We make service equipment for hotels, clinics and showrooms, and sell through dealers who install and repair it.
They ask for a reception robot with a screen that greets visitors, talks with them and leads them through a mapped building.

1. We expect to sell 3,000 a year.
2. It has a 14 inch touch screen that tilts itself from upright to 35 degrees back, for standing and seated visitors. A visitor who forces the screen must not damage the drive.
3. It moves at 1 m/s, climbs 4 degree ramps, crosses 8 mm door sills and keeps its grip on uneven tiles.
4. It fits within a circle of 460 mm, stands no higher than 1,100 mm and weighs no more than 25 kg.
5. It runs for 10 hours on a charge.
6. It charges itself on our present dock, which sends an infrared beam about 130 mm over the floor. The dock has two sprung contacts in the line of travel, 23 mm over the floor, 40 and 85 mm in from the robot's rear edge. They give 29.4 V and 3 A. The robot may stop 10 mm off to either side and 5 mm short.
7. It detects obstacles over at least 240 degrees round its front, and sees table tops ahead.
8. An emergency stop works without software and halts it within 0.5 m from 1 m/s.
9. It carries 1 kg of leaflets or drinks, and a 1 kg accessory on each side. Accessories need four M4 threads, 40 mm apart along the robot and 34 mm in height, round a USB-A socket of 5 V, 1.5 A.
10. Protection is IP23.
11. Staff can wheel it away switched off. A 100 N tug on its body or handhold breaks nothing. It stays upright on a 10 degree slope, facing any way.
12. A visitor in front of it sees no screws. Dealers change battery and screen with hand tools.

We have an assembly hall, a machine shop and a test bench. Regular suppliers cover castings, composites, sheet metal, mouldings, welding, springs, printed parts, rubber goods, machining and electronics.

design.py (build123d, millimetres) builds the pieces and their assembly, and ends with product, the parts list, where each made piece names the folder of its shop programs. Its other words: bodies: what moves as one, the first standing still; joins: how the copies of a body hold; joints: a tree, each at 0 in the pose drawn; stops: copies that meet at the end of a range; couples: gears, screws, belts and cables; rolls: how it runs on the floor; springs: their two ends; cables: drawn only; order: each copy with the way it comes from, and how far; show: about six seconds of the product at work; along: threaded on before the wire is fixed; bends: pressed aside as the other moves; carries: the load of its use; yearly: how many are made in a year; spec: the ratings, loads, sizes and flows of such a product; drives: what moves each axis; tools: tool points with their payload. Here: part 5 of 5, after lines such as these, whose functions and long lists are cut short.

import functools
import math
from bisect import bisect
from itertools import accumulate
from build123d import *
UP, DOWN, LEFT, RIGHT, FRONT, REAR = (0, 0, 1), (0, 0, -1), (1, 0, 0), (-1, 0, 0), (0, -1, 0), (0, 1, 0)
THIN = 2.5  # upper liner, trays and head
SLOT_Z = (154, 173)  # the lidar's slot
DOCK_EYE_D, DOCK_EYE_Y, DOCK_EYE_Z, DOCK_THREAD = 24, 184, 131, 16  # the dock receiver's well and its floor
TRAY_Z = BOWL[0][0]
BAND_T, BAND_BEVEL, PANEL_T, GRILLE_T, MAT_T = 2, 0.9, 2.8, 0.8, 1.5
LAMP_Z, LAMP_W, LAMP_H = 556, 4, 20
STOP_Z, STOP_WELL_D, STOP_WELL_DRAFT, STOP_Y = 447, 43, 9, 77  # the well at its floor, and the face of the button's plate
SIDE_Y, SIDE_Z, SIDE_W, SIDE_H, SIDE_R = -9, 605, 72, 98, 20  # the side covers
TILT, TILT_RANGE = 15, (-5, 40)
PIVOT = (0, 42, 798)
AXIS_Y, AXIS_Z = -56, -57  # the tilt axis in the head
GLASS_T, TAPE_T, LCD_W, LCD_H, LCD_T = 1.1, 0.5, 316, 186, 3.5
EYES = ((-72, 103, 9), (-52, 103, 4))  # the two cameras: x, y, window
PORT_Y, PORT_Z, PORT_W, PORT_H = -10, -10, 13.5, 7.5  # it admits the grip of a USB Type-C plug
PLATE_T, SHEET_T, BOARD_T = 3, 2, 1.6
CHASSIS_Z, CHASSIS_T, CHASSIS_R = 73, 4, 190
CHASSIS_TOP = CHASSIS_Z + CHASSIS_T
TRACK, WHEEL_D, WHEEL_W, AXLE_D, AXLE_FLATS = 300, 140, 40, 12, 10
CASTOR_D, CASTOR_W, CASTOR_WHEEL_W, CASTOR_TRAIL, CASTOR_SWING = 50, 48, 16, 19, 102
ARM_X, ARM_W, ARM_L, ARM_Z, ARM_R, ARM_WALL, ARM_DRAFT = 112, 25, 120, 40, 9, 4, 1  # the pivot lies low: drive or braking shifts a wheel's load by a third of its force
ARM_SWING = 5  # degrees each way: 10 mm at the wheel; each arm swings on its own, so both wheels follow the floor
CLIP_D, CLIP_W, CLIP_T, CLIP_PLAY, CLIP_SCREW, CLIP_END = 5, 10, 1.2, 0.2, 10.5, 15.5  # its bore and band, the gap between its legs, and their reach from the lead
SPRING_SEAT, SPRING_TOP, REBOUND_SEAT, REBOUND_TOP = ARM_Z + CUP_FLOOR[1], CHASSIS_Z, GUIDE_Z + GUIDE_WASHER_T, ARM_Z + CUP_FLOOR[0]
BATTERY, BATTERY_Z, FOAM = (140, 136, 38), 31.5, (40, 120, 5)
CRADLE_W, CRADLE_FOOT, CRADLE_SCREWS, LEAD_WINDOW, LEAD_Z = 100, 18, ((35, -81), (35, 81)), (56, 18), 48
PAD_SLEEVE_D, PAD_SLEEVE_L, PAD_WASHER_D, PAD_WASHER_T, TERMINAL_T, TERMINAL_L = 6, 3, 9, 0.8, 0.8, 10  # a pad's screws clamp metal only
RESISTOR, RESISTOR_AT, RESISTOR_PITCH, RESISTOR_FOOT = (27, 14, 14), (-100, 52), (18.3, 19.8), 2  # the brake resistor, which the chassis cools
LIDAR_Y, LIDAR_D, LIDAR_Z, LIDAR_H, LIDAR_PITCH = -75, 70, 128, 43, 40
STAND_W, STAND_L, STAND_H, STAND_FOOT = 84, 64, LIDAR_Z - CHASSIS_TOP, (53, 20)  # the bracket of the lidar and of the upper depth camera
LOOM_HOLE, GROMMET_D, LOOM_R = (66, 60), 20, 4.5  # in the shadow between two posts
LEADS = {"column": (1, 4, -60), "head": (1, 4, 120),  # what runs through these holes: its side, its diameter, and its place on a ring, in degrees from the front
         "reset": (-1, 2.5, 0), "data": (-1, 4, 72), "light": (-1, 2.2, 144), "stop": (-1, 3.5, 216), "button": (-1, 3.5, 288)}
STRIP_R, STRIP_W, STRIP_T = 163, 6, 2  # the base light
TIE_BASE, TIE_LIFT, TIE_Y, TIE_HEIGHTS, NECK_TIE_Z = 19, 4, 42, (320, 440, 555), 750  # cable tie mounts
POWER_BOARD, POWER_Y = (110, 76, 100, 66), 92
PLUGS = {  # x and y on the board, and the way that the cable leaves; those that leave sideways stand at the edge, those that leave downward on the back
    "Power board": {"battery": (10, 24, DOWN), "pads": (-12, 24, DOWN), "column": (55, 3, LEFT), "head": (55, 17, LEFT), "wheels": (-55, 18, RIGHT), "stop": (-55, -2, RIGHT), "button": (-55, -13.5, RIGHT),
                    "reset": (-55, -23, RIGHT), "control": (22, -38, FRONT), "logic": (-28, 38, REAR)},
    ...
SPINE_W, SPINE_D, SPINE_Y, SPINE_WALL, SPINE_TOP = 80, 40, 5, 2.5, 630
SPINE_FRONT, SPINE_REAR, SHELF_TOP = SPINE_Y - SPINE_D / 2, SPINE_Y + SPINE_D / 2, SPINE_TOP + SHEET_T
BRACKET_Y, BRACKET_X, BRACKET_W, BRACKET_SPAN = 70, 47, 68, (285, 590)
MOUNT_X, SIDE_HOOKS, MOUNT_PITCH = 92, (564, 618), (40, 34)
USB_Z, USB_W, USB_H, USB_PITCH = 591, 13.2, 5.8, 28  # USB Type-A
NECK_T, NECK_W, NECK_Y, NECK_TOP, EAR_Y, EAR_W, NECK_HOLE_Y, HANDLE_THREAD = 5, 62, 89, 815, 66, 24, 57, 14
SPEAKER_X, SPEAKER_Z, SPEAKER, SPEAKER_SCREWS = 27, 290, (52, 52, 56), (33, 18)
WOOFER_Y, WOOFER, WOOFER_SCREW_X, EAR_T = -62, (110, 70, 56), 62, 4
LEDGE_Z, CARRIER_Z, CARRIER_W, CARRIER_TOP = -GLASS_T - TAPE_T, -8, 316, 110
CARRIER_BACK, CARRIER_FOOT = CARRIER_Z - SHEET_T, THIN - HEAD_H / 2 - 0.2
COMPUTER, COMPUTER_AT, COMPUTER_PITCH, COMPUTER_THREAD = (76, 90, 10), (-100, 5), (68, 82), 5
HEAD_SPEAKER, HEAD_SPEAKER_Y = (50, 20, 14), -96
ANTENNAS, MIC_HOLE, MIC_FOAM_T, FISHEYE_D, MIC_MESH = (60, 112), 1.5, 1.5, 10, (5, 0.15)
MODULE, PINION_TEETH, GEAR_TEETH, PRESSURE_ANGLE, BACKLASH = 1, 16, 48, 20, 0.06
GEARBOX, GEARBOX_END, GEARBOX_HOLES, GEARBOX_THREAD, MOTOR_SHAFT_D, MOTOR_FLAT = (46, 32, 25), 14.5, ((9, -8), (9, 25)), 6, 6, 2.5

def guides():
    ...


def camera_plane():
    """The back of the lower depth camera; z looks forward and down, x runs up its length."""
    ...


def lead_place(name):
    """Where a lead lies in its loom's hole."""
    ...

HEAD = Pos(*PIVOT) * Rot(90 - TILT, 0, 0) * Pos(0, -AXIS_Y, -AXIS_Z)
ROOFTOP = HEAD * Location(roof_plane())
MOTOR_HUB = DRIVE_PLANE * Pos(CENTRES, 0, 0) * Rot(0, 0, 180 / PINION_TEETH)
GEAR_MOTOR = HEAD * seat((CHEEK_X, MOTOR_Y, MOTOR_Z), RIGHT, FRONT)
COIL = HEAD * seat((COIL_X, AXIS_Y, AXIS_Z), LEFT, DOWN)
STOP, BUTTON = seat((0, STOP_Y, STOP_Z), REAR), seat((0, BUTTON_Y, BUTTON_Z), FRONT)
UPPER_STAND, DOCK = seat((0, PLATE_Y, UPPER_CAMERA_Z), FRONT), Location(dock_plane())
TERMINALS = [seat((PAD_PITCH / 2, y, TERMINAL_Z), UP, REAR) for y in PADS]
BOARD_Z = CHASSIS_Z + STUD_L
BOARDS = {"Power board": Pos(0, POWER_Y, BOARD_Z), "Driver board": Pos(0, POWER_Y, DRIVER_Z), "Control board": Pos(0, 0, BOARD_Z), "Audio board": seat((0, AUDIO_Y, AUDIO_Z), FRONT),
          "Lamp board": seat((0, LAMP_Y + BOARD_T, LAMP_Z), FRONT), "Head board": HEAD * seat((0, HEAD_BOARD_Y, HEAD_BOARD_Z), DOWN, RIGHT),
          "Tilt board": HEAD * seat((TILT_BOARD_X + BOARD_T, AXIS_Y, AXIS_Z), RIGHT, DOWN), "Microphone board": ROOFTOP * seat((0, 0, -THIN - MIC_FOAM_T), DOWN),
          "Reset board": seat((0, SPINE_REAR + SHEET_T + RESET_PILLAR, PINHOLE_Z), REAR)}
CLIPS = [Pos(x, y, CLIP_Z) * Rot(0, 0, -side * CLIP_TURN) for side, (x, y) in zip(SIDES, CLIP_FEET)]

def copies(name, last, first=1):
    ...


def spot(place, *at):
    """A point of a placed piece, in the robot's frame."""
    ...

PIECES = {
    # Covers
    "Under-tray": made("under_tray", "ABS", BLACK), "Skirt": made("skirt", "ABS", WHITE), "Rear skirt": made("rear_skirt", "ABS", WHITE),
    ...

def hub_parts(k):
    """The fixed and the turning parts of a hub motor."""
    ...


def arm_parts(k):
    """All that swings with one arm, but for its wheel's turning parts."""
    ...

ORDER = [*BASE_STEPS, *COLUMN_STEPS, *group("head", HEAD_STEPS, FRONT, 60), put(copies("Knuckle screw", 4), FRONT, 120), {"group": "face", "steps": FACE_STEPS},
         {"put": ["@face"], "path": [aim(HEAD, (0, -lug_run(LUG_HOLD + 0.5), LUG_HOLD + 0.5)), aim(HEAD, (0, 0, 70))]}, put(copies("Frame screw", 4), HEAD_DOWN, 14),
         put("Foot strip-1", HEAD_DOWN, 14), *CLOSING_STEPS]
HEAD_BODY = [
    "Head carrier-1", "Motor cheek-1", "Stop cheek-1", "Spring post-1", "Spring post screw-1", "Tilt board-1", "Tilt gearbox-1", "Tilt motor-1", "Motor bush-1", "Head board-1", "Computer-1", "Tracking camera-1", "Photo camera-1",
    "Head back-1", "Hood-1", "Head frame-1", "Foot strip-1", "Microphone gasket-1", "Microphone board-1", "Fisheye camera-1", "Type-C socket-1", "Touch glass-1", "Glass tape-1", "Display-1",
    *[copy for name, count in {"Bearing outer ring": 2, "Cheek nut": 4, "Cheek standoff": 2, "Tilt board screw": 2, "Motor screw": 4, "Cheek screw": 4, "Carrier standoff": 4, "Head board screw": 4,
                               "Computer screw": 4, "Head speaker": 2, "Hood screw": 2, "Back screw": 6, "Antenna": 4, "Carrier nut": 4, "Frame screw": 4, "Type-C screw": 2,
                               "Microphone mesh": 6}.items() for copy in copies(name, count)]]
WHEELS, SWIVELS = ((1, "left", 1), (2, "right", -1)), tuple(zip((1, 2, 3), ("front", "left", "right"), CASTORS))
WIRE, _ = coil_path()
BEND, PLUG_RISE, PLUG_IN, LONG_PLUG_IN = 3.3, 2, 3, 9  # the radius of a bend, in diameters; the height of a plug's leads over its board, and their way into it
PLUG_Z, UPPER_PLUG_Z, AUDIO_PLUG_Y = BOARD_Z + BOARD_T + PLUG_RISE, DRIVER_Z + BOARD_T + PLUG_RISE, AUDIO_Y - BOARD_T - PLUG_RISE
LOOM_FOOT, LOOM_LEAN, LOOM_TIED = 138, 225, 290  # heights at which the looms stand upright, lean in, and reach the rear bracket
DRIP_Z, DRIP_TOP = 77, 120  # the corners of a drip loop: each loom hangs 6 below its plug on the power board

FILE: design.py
LOOM_X, NECK_LOOM_Y, LOOM_APART, OVER_SHAFT = BRACKET_W / 2 + TIE_LIFT + 2, NECK_Y - TIE_LIFT - 2, 3.5, 10
SOCKET_Y, SOCKET_Z = COMPUTER_AT[1] + COMPUTER[1] / 2 - 2, CARRIER_BACK - 6


def cable(d, *way, body="frame", finish="black rubber"):
    """Straight runs between corners, with round bends. A name among the corners is the body that carries the cable from there on."""
    corners, through = [], []
    for item in way:
        if isinstance(item, str):
            body = item
        else:
            corners.append((body, Vector(item)))
    runs = [(b - a).normalized() for (_, a), (_, b) in zip(corners, corners[1:])]
    for k, (body, at) in enumerate(corners):
        before, after = runs[max(k - 1, 0)], runs[min(k, len(runs) - 1)]
        cut = BEND * d * math.tan(math.radians(before.get_angle(after)) / 2)
        for point, run in [(at - before * cut, before), (at + after * cut, after)][:1 + (cut > 0.5)]:
            through.append([body, [round(v, 1) for v in point], [round(v, 3) for v in run]])
    return {"d": d, "finish": finish, "through": through}


def plug(board_name, name, run=0, beside=0):
    """A point on the way out of a plug."""
    x, y, way = PLUGS[board_name][name]
    return spot(BOARDS[board_name], *Vector(x, y, BOARD_T + PLUG_RISE) + Vector(way) * run + Vector(UP).cross(Vector(way)) * beside)


def leaving(board_name, name, run, beside=0, into=PLUG_IN):
    return plug(board_name, name, -into * (PLUGS[board_name][name][2] != UP), beside), plug(board_name, name, run, beside)


def entering(*way):
    return leaving(*way)[::-1]


def in_head(*corners):
    return [spot(HEAD, *corner) for corner in corners]


def riser(name, low=LOOM_FOOT, high=LOOM_LEAN):
    """Up through the liner's seal, the lidar's slot and the deck's grommet."""
    dx, dy = lead_place(name)
    return [(LEADS[name][0] * LOOM_HOLE[0] + dx, LOOM_HOLE[1] + dy, z) for z in (low, high)]


def drip_loop(name, reach, high=LOOM_LEAN):
    """Out of a plug on the power board's right edge, down below it, and up again through the seal."""
    y = POWER_Y + PLUGS["Power board"][name][1]
    return [*leaving("Power board", name, 6), (-reach, y, DRIP_Z), (-reach, y, DRIP_TOP), *riser(name, LOOM_FOOT, high)]


def hub_lead(side, name, clip):
    """It bows from the axle to its clip, and flexes in that bow, clear of the chassis."""
    through_clip = [spot(clip, side * run, CLIP_SCREW, CLIP_T + CLIP_D / 2) for run in (38, -39)]
    return cable(CLIP_D, (side * (ARM_X - ARM_W / 2), 0, WHEEL_D / 2), (side * 81, 0, WHEEL_D / 2), "frame", *through_clip, *entering("Driver board", f"{name} wheel", 20), body=f"{name} swing arm")


def tied(side, lane, top):
    """Up the rear bracket, through its ties."""
    return [(side * LOOM_X, TIE_Y + lane * LOOM_APART, z) for z in (LOOM_TIED, top)]


def through_neck(x):
    """Up through the neck's grommet, behind the tray, into the knuckle and over the shaft."""
    top = PIVOT[2] + OVER_SHAFT
    return [(x, NECK_HOLE_Y, SPINE_TOP - 22), (x, NECK_HOLE_Y, SHELF_TOP + 10), (x, NECK_LOOM_Y, TRAY_Z + 2), (x, NECK_LOOM_Y, top), "head", (x, PIVOT[1] - 32, top)]


def to_computer(x, z=SOCKET_Z):
    """Down to the sockets along the computer's upper edge, behind the carrier's window."""
    return in_head((x, SOCKET_Y + 24, z), (x, SOCKET_Y + 10, SOCKET_Z), (x, SOCKET_Y, SOCKET_Z))


def face_lead(turn, z, x):
    """A loop behind the carrier, which lets the face be held in front of the head while the lead is plugged in."""
    return [*in_head((turn, 110, z), (turn, 90, z)), *to_computer(x, -24)]


def under_board(name, dx, dy, z):
    """Up through the hatch into a plug on the power board's back."""
    x, y, _ = PLUGS["Power board"][name]
    return [(x + dx, POWER_Y + y + dy, height) for height in (z, BOARD_Z - PLUG_RISE)]


def battery_lead(d, dx, row, finish):
    x, z = PLUGS["Power board"]["battery"][0] + dx, LEAD_Z - row
    return cable(d, (x, BATTERY[1] / 2, z), (x, BATTERY[1] / 2 + 14, z), *under_board("battery", dx, row, z - 6), finish=finish)


def pad_lead(terminal, dx, finish):
    """Its loop lets the under-tray down far enough to pull the plug."""
    x, y, z = spot(terminal, TERMINAL_L + 10, 0, 2)
    return cable(2.4, spot(terminal, TERMINAL_L - 3, 0, 2), (x, y, z), (x, y, 58), (dx - x, y, 58), *under_board("pads", dx, 0, 46), finish=finish)


def resistor_lead(way):
    x, y, z = RESISTOR_AT[0] + way * (RESISTOR[0] / 2 + 7), RESISTOR_AT[1], CHASSIS_TOP + RESISTOR[2] / 2
    return cable(2, *leaving("Driver board", "resistor", 16, 2 * way, LONG_PLUG_IN), (x, y, z + 20), (x, y, z), finish="white rubber")


BASE_CABLES = [
    *[battery_lead(2.4, dx, row, finish) for dx, finish in ((-4.2, "red rubber"), (4.2, "black rubber")) for row in (2.7, -2.7)], battery_lead(1.4, 0, 2.7, "yellow rubber"),
    pad_lead(TERMINALS[0], 2, "black rubber"), pad_lead(TERMINALS[1], -2, "red rubber"), resistor_lead(1), resistor_lead(-1),
    *[cable(2.8, *leaving("Power board", "wheels", 13, beside, LONG_PLUG_IN), *entering("Driver board", "supply", 13, beside, LONG_PLUG_IN), finish=finish) for beside, finish in ((-2.5, "red rubber"), (2.5, "black rubber"))],
    cable(2.5, *leaving("Power board", "logic", 22), *entering("Driver board", "logic", 10)),
    cable(3.5, *leaving("Power board", "control", 13), *entering("Control board", "supply", 13)),
    cable(3, *leaving("Driver board", "control", 10), *entering("Control board", "drivers", UPPER_PLUG_Z - PLUG_Z)),
    *[hub_lead(side, name, clip) for (_, name, side), clip in zip(WHEELS, CLIPS)],
    cable(3, (0, LIDAR_Y, LIDAR_Z), (0, LIDAR_Y, PLUG_Z), *entering("Control board", "lidar", 20)),
    cable(2.5, spot(DOCK, 0, 0, -14), spot(DOCK, 0, 0, -44), (55, 130, 137), (55, 104, 137), (-12, 96, 137), *entering("Control board", "dock", DOCK_EYE_Z - PLUG_Z)),  # slack for the rear skirt to come off
    cable(LEADS["light"][1], *leaving("Control board", "light", 39), (-30, 62, 127), *riser("light", 127, 196), (0, 146, 192), (0, STRIP_R, 179), (0, STRIP_R, SLOT_Z[1] + STRIP_T))]
LAMP_WAY = [*leaving("Audio board", "lamp", 30), (-66, -58, LAMP_Z), (-66, -76, LAMP_Z), (24, -76, LAMP_Z), *entering("Lamp board", "supply", 16)]  # 260 long: it is plugged in with the shield held well clear
COLUMN_CABLES = [
    cable(LEADS["column"][1], *leaving("Power board", "column", 13), *riser("column", DRIP_Z), *tied(1, -1, 460), (82, AUDIO_PLUG_Y, 530), *entering("Audio board", "supply", 20)),
    cable(LEADS["head"][1], *leaving("Power board", "head", 21), *riser("head", DRIP_Z), *tied(1, 1, 600), *through_neck(LOOM_APART), *entering("Head board", "supply", 30)),
    cable(LEADS["data"][1], *leaving("Control board", "column", 46), (-34, 50, 134), *riser("data", 134), *tied(-1, -1, 460), (-82, AUDIO_PLUG_Y, 525), *entering("Audio board", "base", 20), finish="grey rubber"),
    cable(4, *leaving("Audio board", "head", 18), (-80, 35, 570), (-50, 48, 602), *through_neck(-LOOM_APART),
          *in_head((-12, 16, -36), (-50, 44, -36), (-50, 88, -34), (-79, 88, -28), (-79, SOCKET_Y, SOCKET_Z)), finish="grey rubber"),
    cable(LEADS["stop"][1], *drip_loop("stop", 98), (-24, 52, 262), (-24, 36, 300), (-24, 36, STOP_Z + 50), (0, 36, STOP_Z + 50), (0, 36, STOP_Z),
          spot(STOP, 0, 0, -28)),  # slack for the button to come out on its plate
    cable(LEADS["reset"][1], *drip_loop("reset", 86, 200), (-40, 46, 212), (0, 54, 240), *entering("Reset board", "supply", 32, 0, -BOARD_T - 2 * PLUG_RISE)),
    cable(LEADS["button"][1], *drip_loop("button", 102), (-76, 10, 300), (-76, -27, 342), spot(BUTTON, 0, 0, -43), spot(BUTTON, 0, 0, -30)),
    *[cable(3, (side * 30, -45, SPEAKER_Z + SPEAKER[1] / 2), (side * 30, -45, 400), *entering("Audio board", f"{name} speaker", 87)) for _, name, side in WHEELS],
    cable(3, (WOOFER[0] / 2, -42, 220), (73, -42, 220), (74, -35, 415), *entering("Audio board", "woofer", 82)),
    cable(3, spot(Location(camera_plane()), 0, 0, 0), spot(Location(camera_plane()), 0, 0, -15), (-46, -50, 430), *entering("Audio board", "lower camera", 82), finish="grey rubber"),
    cable(3, spot(UPPER_STAND, 0, 0, STAND_H), spot(UPPER_STAND, 0, 0, STAND_H - 18), *entering("Audio board", "upper camera", 30), finish="grey rubber"),
    *[cable(3, *leaving("Audio board", f"{name} socket", 20), (side * 50, -48, USB_Z), (side * 50, SIDE_Y, USB_Z), (side * (MOUNT_X - SHEET_T - 26), SIDE_Y, USB_Z), finish="grey rubber") for _, name, side in WHEELS],
    *[cable(1.2, *[Vector(corner) + Vector(beside, 0, beside) for corner in LAMP_WAY], finish=finish) for beside, finish in ((0.8, "red rubber"), (-0.8, "black rubber"))]]
HEAD_CABLES = [cable(d, *way, body="head", finish=finish) for d, finish, way in [
    (4, "black rubber", [*leaving("Head board", "computer", 35), *to_computer(-73)[-1:]]),
    (3, "black rubber", [*leaving("Head board", "motor", 20), spot(GEAR_MOTOR, GEARBOX_END - GEARBOX[0] - 39, 0, -GEARBOX[2] / 2)]),
    (2, "black rubber", [*leaving("Head board", "sensor", 18), *in_head((-51, 12, -26), (-51, -92, -22), (51, -92, -22)), *entering("Tilt board", "supply", 19)]),
    (2, "black rubber", [*leaving("Head board", "left speaker", 46), *in_head((84, HEAD_SPEAKER_Y + HEAD_SPEAKER[1] / 2, -17))]),
    (2, "black rubber", [*leaving("Head board", "right speaker", 17), *in_head((-55, -72, -17), (-80, -72, -17), (-80, HEAD_SPEAKER_Y + HEAD_SPEAKER[1] / 2, -17))]),
    (2, "grey rubber", in_head((146.5, PORT_Y, PORT_Z - 3), (146.5, PORT_Y, -23), (130, 14, -26), (90, 91, -15), (-85, 91, -15), (-85, SOCKET_Y, SOCKET_Z))),
    *[(1, "orange plastic", [*in_head((x, y, CARRIER_BACK - 5), (x, y, CARRIER_BACK - 11)), *to_computer(end, -20)]) for (x, y, _), end in zip(EYES, (-94, -90))],
    (2.5, "black rubber", [*leaving("Microphone board", "supply", 11), *face_lead(-132, -33, -113)]),
    (1, "orange plastic", [spot(ROOFTOP, 0, 0, -THIN - MIC_FOAM_T - BOARD_T - 5), spot(ROOFTOP, 0, 0, -18), *face_lead(-128, -29, -107)]),
    *[(1.1, "grey rubber", [spot(ROOFTOP, x, 0, -THIN - 0.4), spot(ROOFTOP, x, 0, -drop), *face_lead(turn, z, end)])
      for x, drop, turn, z, end in ((ANTENNAS[0], 22, -136, -26, -119), (ANTENNAS[1], 26, -140, -23, -122), (-ANTENNAS[0], 10, -30, -39, -125), (-ANTENNAS[1], 10, -44, -42, -128))],
    (0.5, "orange plastic", in_head(*[(COMPUTER_AT[0], y, z) for y, z in ((AXIS_Y, LEDGE_Z - LCD_T + 0.5), (AXIS_Y, CARRIER_Z + 1.2), (SOCKET_Y + 24, CARRIER_Z + 1.2), (SOCKET_Y + 24, SOCKET_Z),
                                                                          (SOCKET_Y, SOCKET_Z))]))]]  # the display's flex lies loose along its back, and swings out with the face

product = {
    "name": "Reception robot with a 14 inch screen head",
    "yearly": 3000,
    "pieces": PIECES,
    "bodies": {
        "frame": ["Chassis-1"], "head": HEAD_BODY, "tilt motor": ["Gearbox shaft-1", "Pinion-1", "Pinion screw-1"], "stop button": ["Stop button head-1"], "power button": ["Power button cap-1"],
        **{f"{name} swing arm": arm_parts(k) for k, name, _ in WHEELS}, **{f"{name} wheel": hub_parts(k)[1] for k, name, _ in WHEELS},
        **{f"{name} castor": [f"Castor hood-{k}"] for k, name, _ in SWIVELS}, **{f"{name} castor wheels": [f"Castor wheels-{k}"] for k, name, _ in SWIVELS}},

    "joins": [
        *[[copy, plate, "press"] for name, count, plate in (
            ("Chassis standoff", 8, "Chassis-1"), ("Clevis dowel", 4, "Chassis-1"), ("Column standoff", 4, "Column plate-1"), ("Column nut", 12, "Column plate-1"), ("Top plate nut", 16, "Top plate-1"),
            ("Cheek standoff", 2, "Motor cheek-1"), ("Carrier standoff", 4, "Head carrier-1"), ("Carrier nut", 4, "Head carrier-1")) for copy in copies(name, count)],
        *[[f"Cheek nut-{k}", "Motor cheek-1" if k % 2 else "Stop cheek-1", "press"] for k in (1, 2, 3, 4)], *[[f"Arm bush-{k}", f"Swing arm-{(k + 1) // 2}", "press"] for k in (1, 2, 3, 4)],
        ["Bearing outer ring-1", "Motor cheek-1", "press"], ["Bearing outer ring-2", "Stop cheek-1", "press"], ["Stop dowel-1", "Knuckle-1", "press"], ["Motor bush-1", "Motor cheek-1", "press"],
        ["Shaft key-1", "Tilt shaft-1", "press"], *[[f"Droop stop-{k}", f"Spring washer-{k}", "glue"] for k in (1, 2)], *[[copy, "Chassis-1", "glue"] for copy in copies("Bump stop", 2) + copies("Edge guard", 2)],
        ["U panel-1", "Front flare-1", "snap"], ["Band-1", "Top plate-1", "snap"], ["Left cover-1", "Top plate-1", "snap"], ["Right cover-1", "Top plate-1", "snap"],
        ["Front flare-1", "Deck-1", "snap"], ["Rear flare-1", "Deck-1", "snap"], ["Shield-1", "Camera bracket-1", "snap"],
        *[[a, b, "glue"] for a, b in (("Battery pad-1", "Chassis-1"), ("Liner seal-1", "Lower liner-1"), ("Base light-1", "Upper liner-1"), ("Grille-1", "U panel-1"), ("Sensor magnet-1", "Tilt shaft-1"),
                                      ("Microphone gasket-1", "Head frame-1"), ("Microphone board-1", "Microphone gasket-1"), ("Fisheye camera-1", "Microphone board-1"), ("Camera seal-1", "Upper depth camera-1"),
                                      ("Glass tape-1", "Head frame-1"), ("Lidar seal-1", "Lower liner-1"), ("Foot strip-1", "Head frame-1"))],
        *[[copy, "Head frame-1", "glue"] for copy in copies("Antenna", 4) + copies("Microphone mesh", 6)],
        *[[copy, "Head carrier-1", "glue"] for copy in ("Tracking camera-1", "Photo camera-1", *copies("Head speaker", 2))],
        *[[copy, "Rear bracket-1", "glue"] for copy in copies("Tie mount", 5)], ["Tie mount-6", "Neck plate-1", "glue"], ["Tray mat-1", "Tray-1", "rests"]],
    "joints": [
        {"name": "tilt", "type": "hinge", "on": "frame", "moves": "head", "at": PIVOT, "axis": RIGHT, "range": [angle - TILT for angle in TILT_RANGE]},
        {"name": "tilt motor", "type": "hinge", "on": "head", "moves": "tilt motor", "at": spot(MOTOR_HUB, 0, 0, 0), "axis": RIGHT},
        *[{"name": f"{name} swing arm", "type": "hinge", "on": "frame", "moves": f"{name} swing arm", "at": [side * ARM_X, -ARM_L, ARM_Z], "axis": LEFT, "range": [-ARM_SWING, ARM_SWING]} for _, name, side in WHEELS],
        *[{"name": f"{name} wheel", "type": "hinge", "on": f"{name} swing arm", "moves": f"{name} wheel", "at": [side * TRACK / 2, 0, WHEEL_D / 2], "axis": LEFT} for _, name, side in WHEELS],
        *[{"name": f"{name} castor", "type": "hinge", "on": "frame", "moves": f"{name} castor", "at": [x, y, CHASSIS_Z - 14], "axis": UP} for _, name, (x, y) in SWIVELS],
        *[{"name": f"{name} castor wheels", "type": "hinge", "on": f"{name} castor", "moves": f"{name} castor wheels", "at": [x, y + CASTOR_TRAIL, CASTOR_D / 2], "axis": LEFT} for _, name, (x, y) in SWIVELS],
        {"name": "stop button", "type": "slide", "on": "frame", "moves": "stop button", "at": spot(STOP, 0, 0, 27), "axis": FRONT, "range": [0, 4]},
        {"name": "power button", "type": "slide", "on": "frame", "moves": "power button", "at": spot(BUTTON, 0, 0, 15), "axis": REAR, "range": [0, 2]}],
    "stops": [{"joint": f"{name} swing arm", "at": at, "between": [f"Swing arm-{k}", stop]} for k, name, _ in WHEELS for at, stop in ((-ARM_SWING, f"Droop stop-{k}"), (ARM_SWING, "Chassis-1"))],
    "bends": [[f"Bump stop-{k}", f"Swing arm-{k}"] for k in (1, 2)],
    "couples": [{"follows": "tilt motor", "drive": "tilt", "ratio": GEAR_TEETH / PINION_TEETH, "between": ["Pinion-1", "Tilt gear-1"]}],  # the clutch slips before the gearbox has its rated 1 N m
    "springs": [*[{"copy": f"Wheel spring-{k}", "from": [f"{name} swing arm", [*at, SPRING_SEAT]], "to": ["frame", [*at, SPRING_TOP]]} for (k, name, _), at in zip(WHEELS, guides())],
                *[{"copy": f"Rebound spring-{k}", "from": ["frame", [*at, REBOUND_SEAT]], "to": [f"{name} swing arm", [*at, REBOUND_TOP]]} for (k, name, _), at in zip(WHEELS, guides())],
                {"copy": "Torsion spring-1", "from": ["frame", spot(COIL, *WIRE[0] @ 0)], "to": ["head", spot(COIL, *WIRE[-1] @ 1)]}],
    "rolls": {"along": FRONT, "wheels": [[f"{name} wheel", f"Tyre-{k}"] for k, name, _ in WHEELS] + [[f"{name} castor wheels", f"Castor wheels-{k}"] for k, name, _ in SWIVELS]},
    "drives": [{"joint": "tilt", "by": ["Tilt gearbox-1", "Gearbox shaft-1"], "rated": 1.9, "peak": 2.8, "speed": 20},
               *[{"joint": f"{name} wheel", "by": [f"Hub stator-{k}", f"Hub rotor-{k}"], "rated": 1.5, "peak": 4, "speed": 984} for k, name, _ in WHEELS]],
    "tools": [{"on": "Tray mat-1", "at": [0, -22, TRAY_Z + MAT_T], "payload_kg": 1}],
    "carries": [{"on": ["Tray mat-1"], "newtons": 10}],
    # Rails:
    #   FUSED   25.2 V from the battery, 15 A fuse; charged at 29.4 V and 3 A (7.8 A at most) from the pads, through a 10 A fuse and a diode
    #   SYSTEM  25.2 V behind the main relay, 16 A; the power button pulls it in, and it holds itself until the control board lets it go
    #           without any firmware, the power button held for 8 s or a pin on the reset board's switch (two-core lead) lets it go too
    #   DRIVES  25.2 V behind the drive relay, 16 A; precharged through 470 ohm; above 31 V a chopper on the driver board passes 3.1 A to the brake resistor
    #           the relay's coil runs through a 0.5 A fuse, one NC contact of the stop button, and a monostable on the control board that drops 200 ms after the controller's last pulse
    #   LOGIC   25.2 V from SYSTEM, 1 A fuse: the driver board's 12 V gates, and by a second converter its 5 V (0.6 A) for Hall sensors, encoders and controllers
    #   BRAKE   the logic lead's third core, held low only while the stop contact is closed and the monostable runs; otherwise buffers cut off the wheel controllers and the low sides short the windings
    #   12 V    5 A from the power board: control board and base light (1.5 A fuse), audio board, lamp board (0.1 A fuse), the power button's ring
    #   5 V     from converters on the control board (0.6 A: lidar, dock receiver), the audio board (1 A: depth cameras, hubs) and the head board (3 A: computer, display, head speakers)
    #           each USB socket has a 1.5 A converter of its own, which cuts out at about 2 A, and a 2 A plug; each depth camera, and the lidar with the dock receiver, has a 1 A fuse before its 1 A plug
    # Drives and inputs:
    #   each hub motor     11 A peak from its bridge on the driver board (DRIVES; both together draw 14 A at most); phases, Hall sensors and encoder in the lead through its axle
    #                      the controllers ramp the speed at 0.5 m/s2; in a stop by shorted windings the rear castors may lift slightly, which takes load off the tyres and so ends it
    #   tilt motor         1.4 A limit from the DRV8871 on the head board (DRIVES, 3 A fuse, head loom); its encoder in the same six-core lead; the worm holds, so there is no brake
    #   tilt sensor        three-core lead from the tilt board to the head board
    #   stop button        four-core lead to the power board; its second NC contact goes on to the control board
    #   lidar, dock receiver and base light on the control board; depth cameras, sockets, speakers and lamp on the audio board
    #   USB runs from the control board to the audio board's hubs, and in one screened lead to the computer, which also has the cameras, microphones, antennas, display and Type-C socket
    "cables": [*BASE_CABLES, *COLUMN_CABLES, *HEAD_CABLES],
    # Service: the under-tray opens to the battery, and through the chassis's hatch to its plug, the pads' plug and the main fuse.
    #   Four more screws free each half of the skirt, which opens to the base boards, the looms' plugs, the wheels' leads and the castors' nuts. Two screws free the stop button.
    #   Under the foot strip, the four frame screws free the face. Its leads and the neck's looms unplug through the carrier's windows, and the four knuckle screws then free the head.
    "order": ORDER,
    "show": [{"move": {"roll": 400}, "seconds": 1.2}, {"light": True, "seconds": 0.2}, {"move": {"tilt": 25}, "seconds": 1.4}, {"move": {"tilt": -20}, "seconds": 2.4},
             {"move": {"tilt": 0, "roll": 0}, "seconds": 1.3}],
    "spec": {"size": [410, 410, 986], "grams": 21000, "volts": 25.2, "watts": 28, "run_hours": 10, "ip": 23},
}
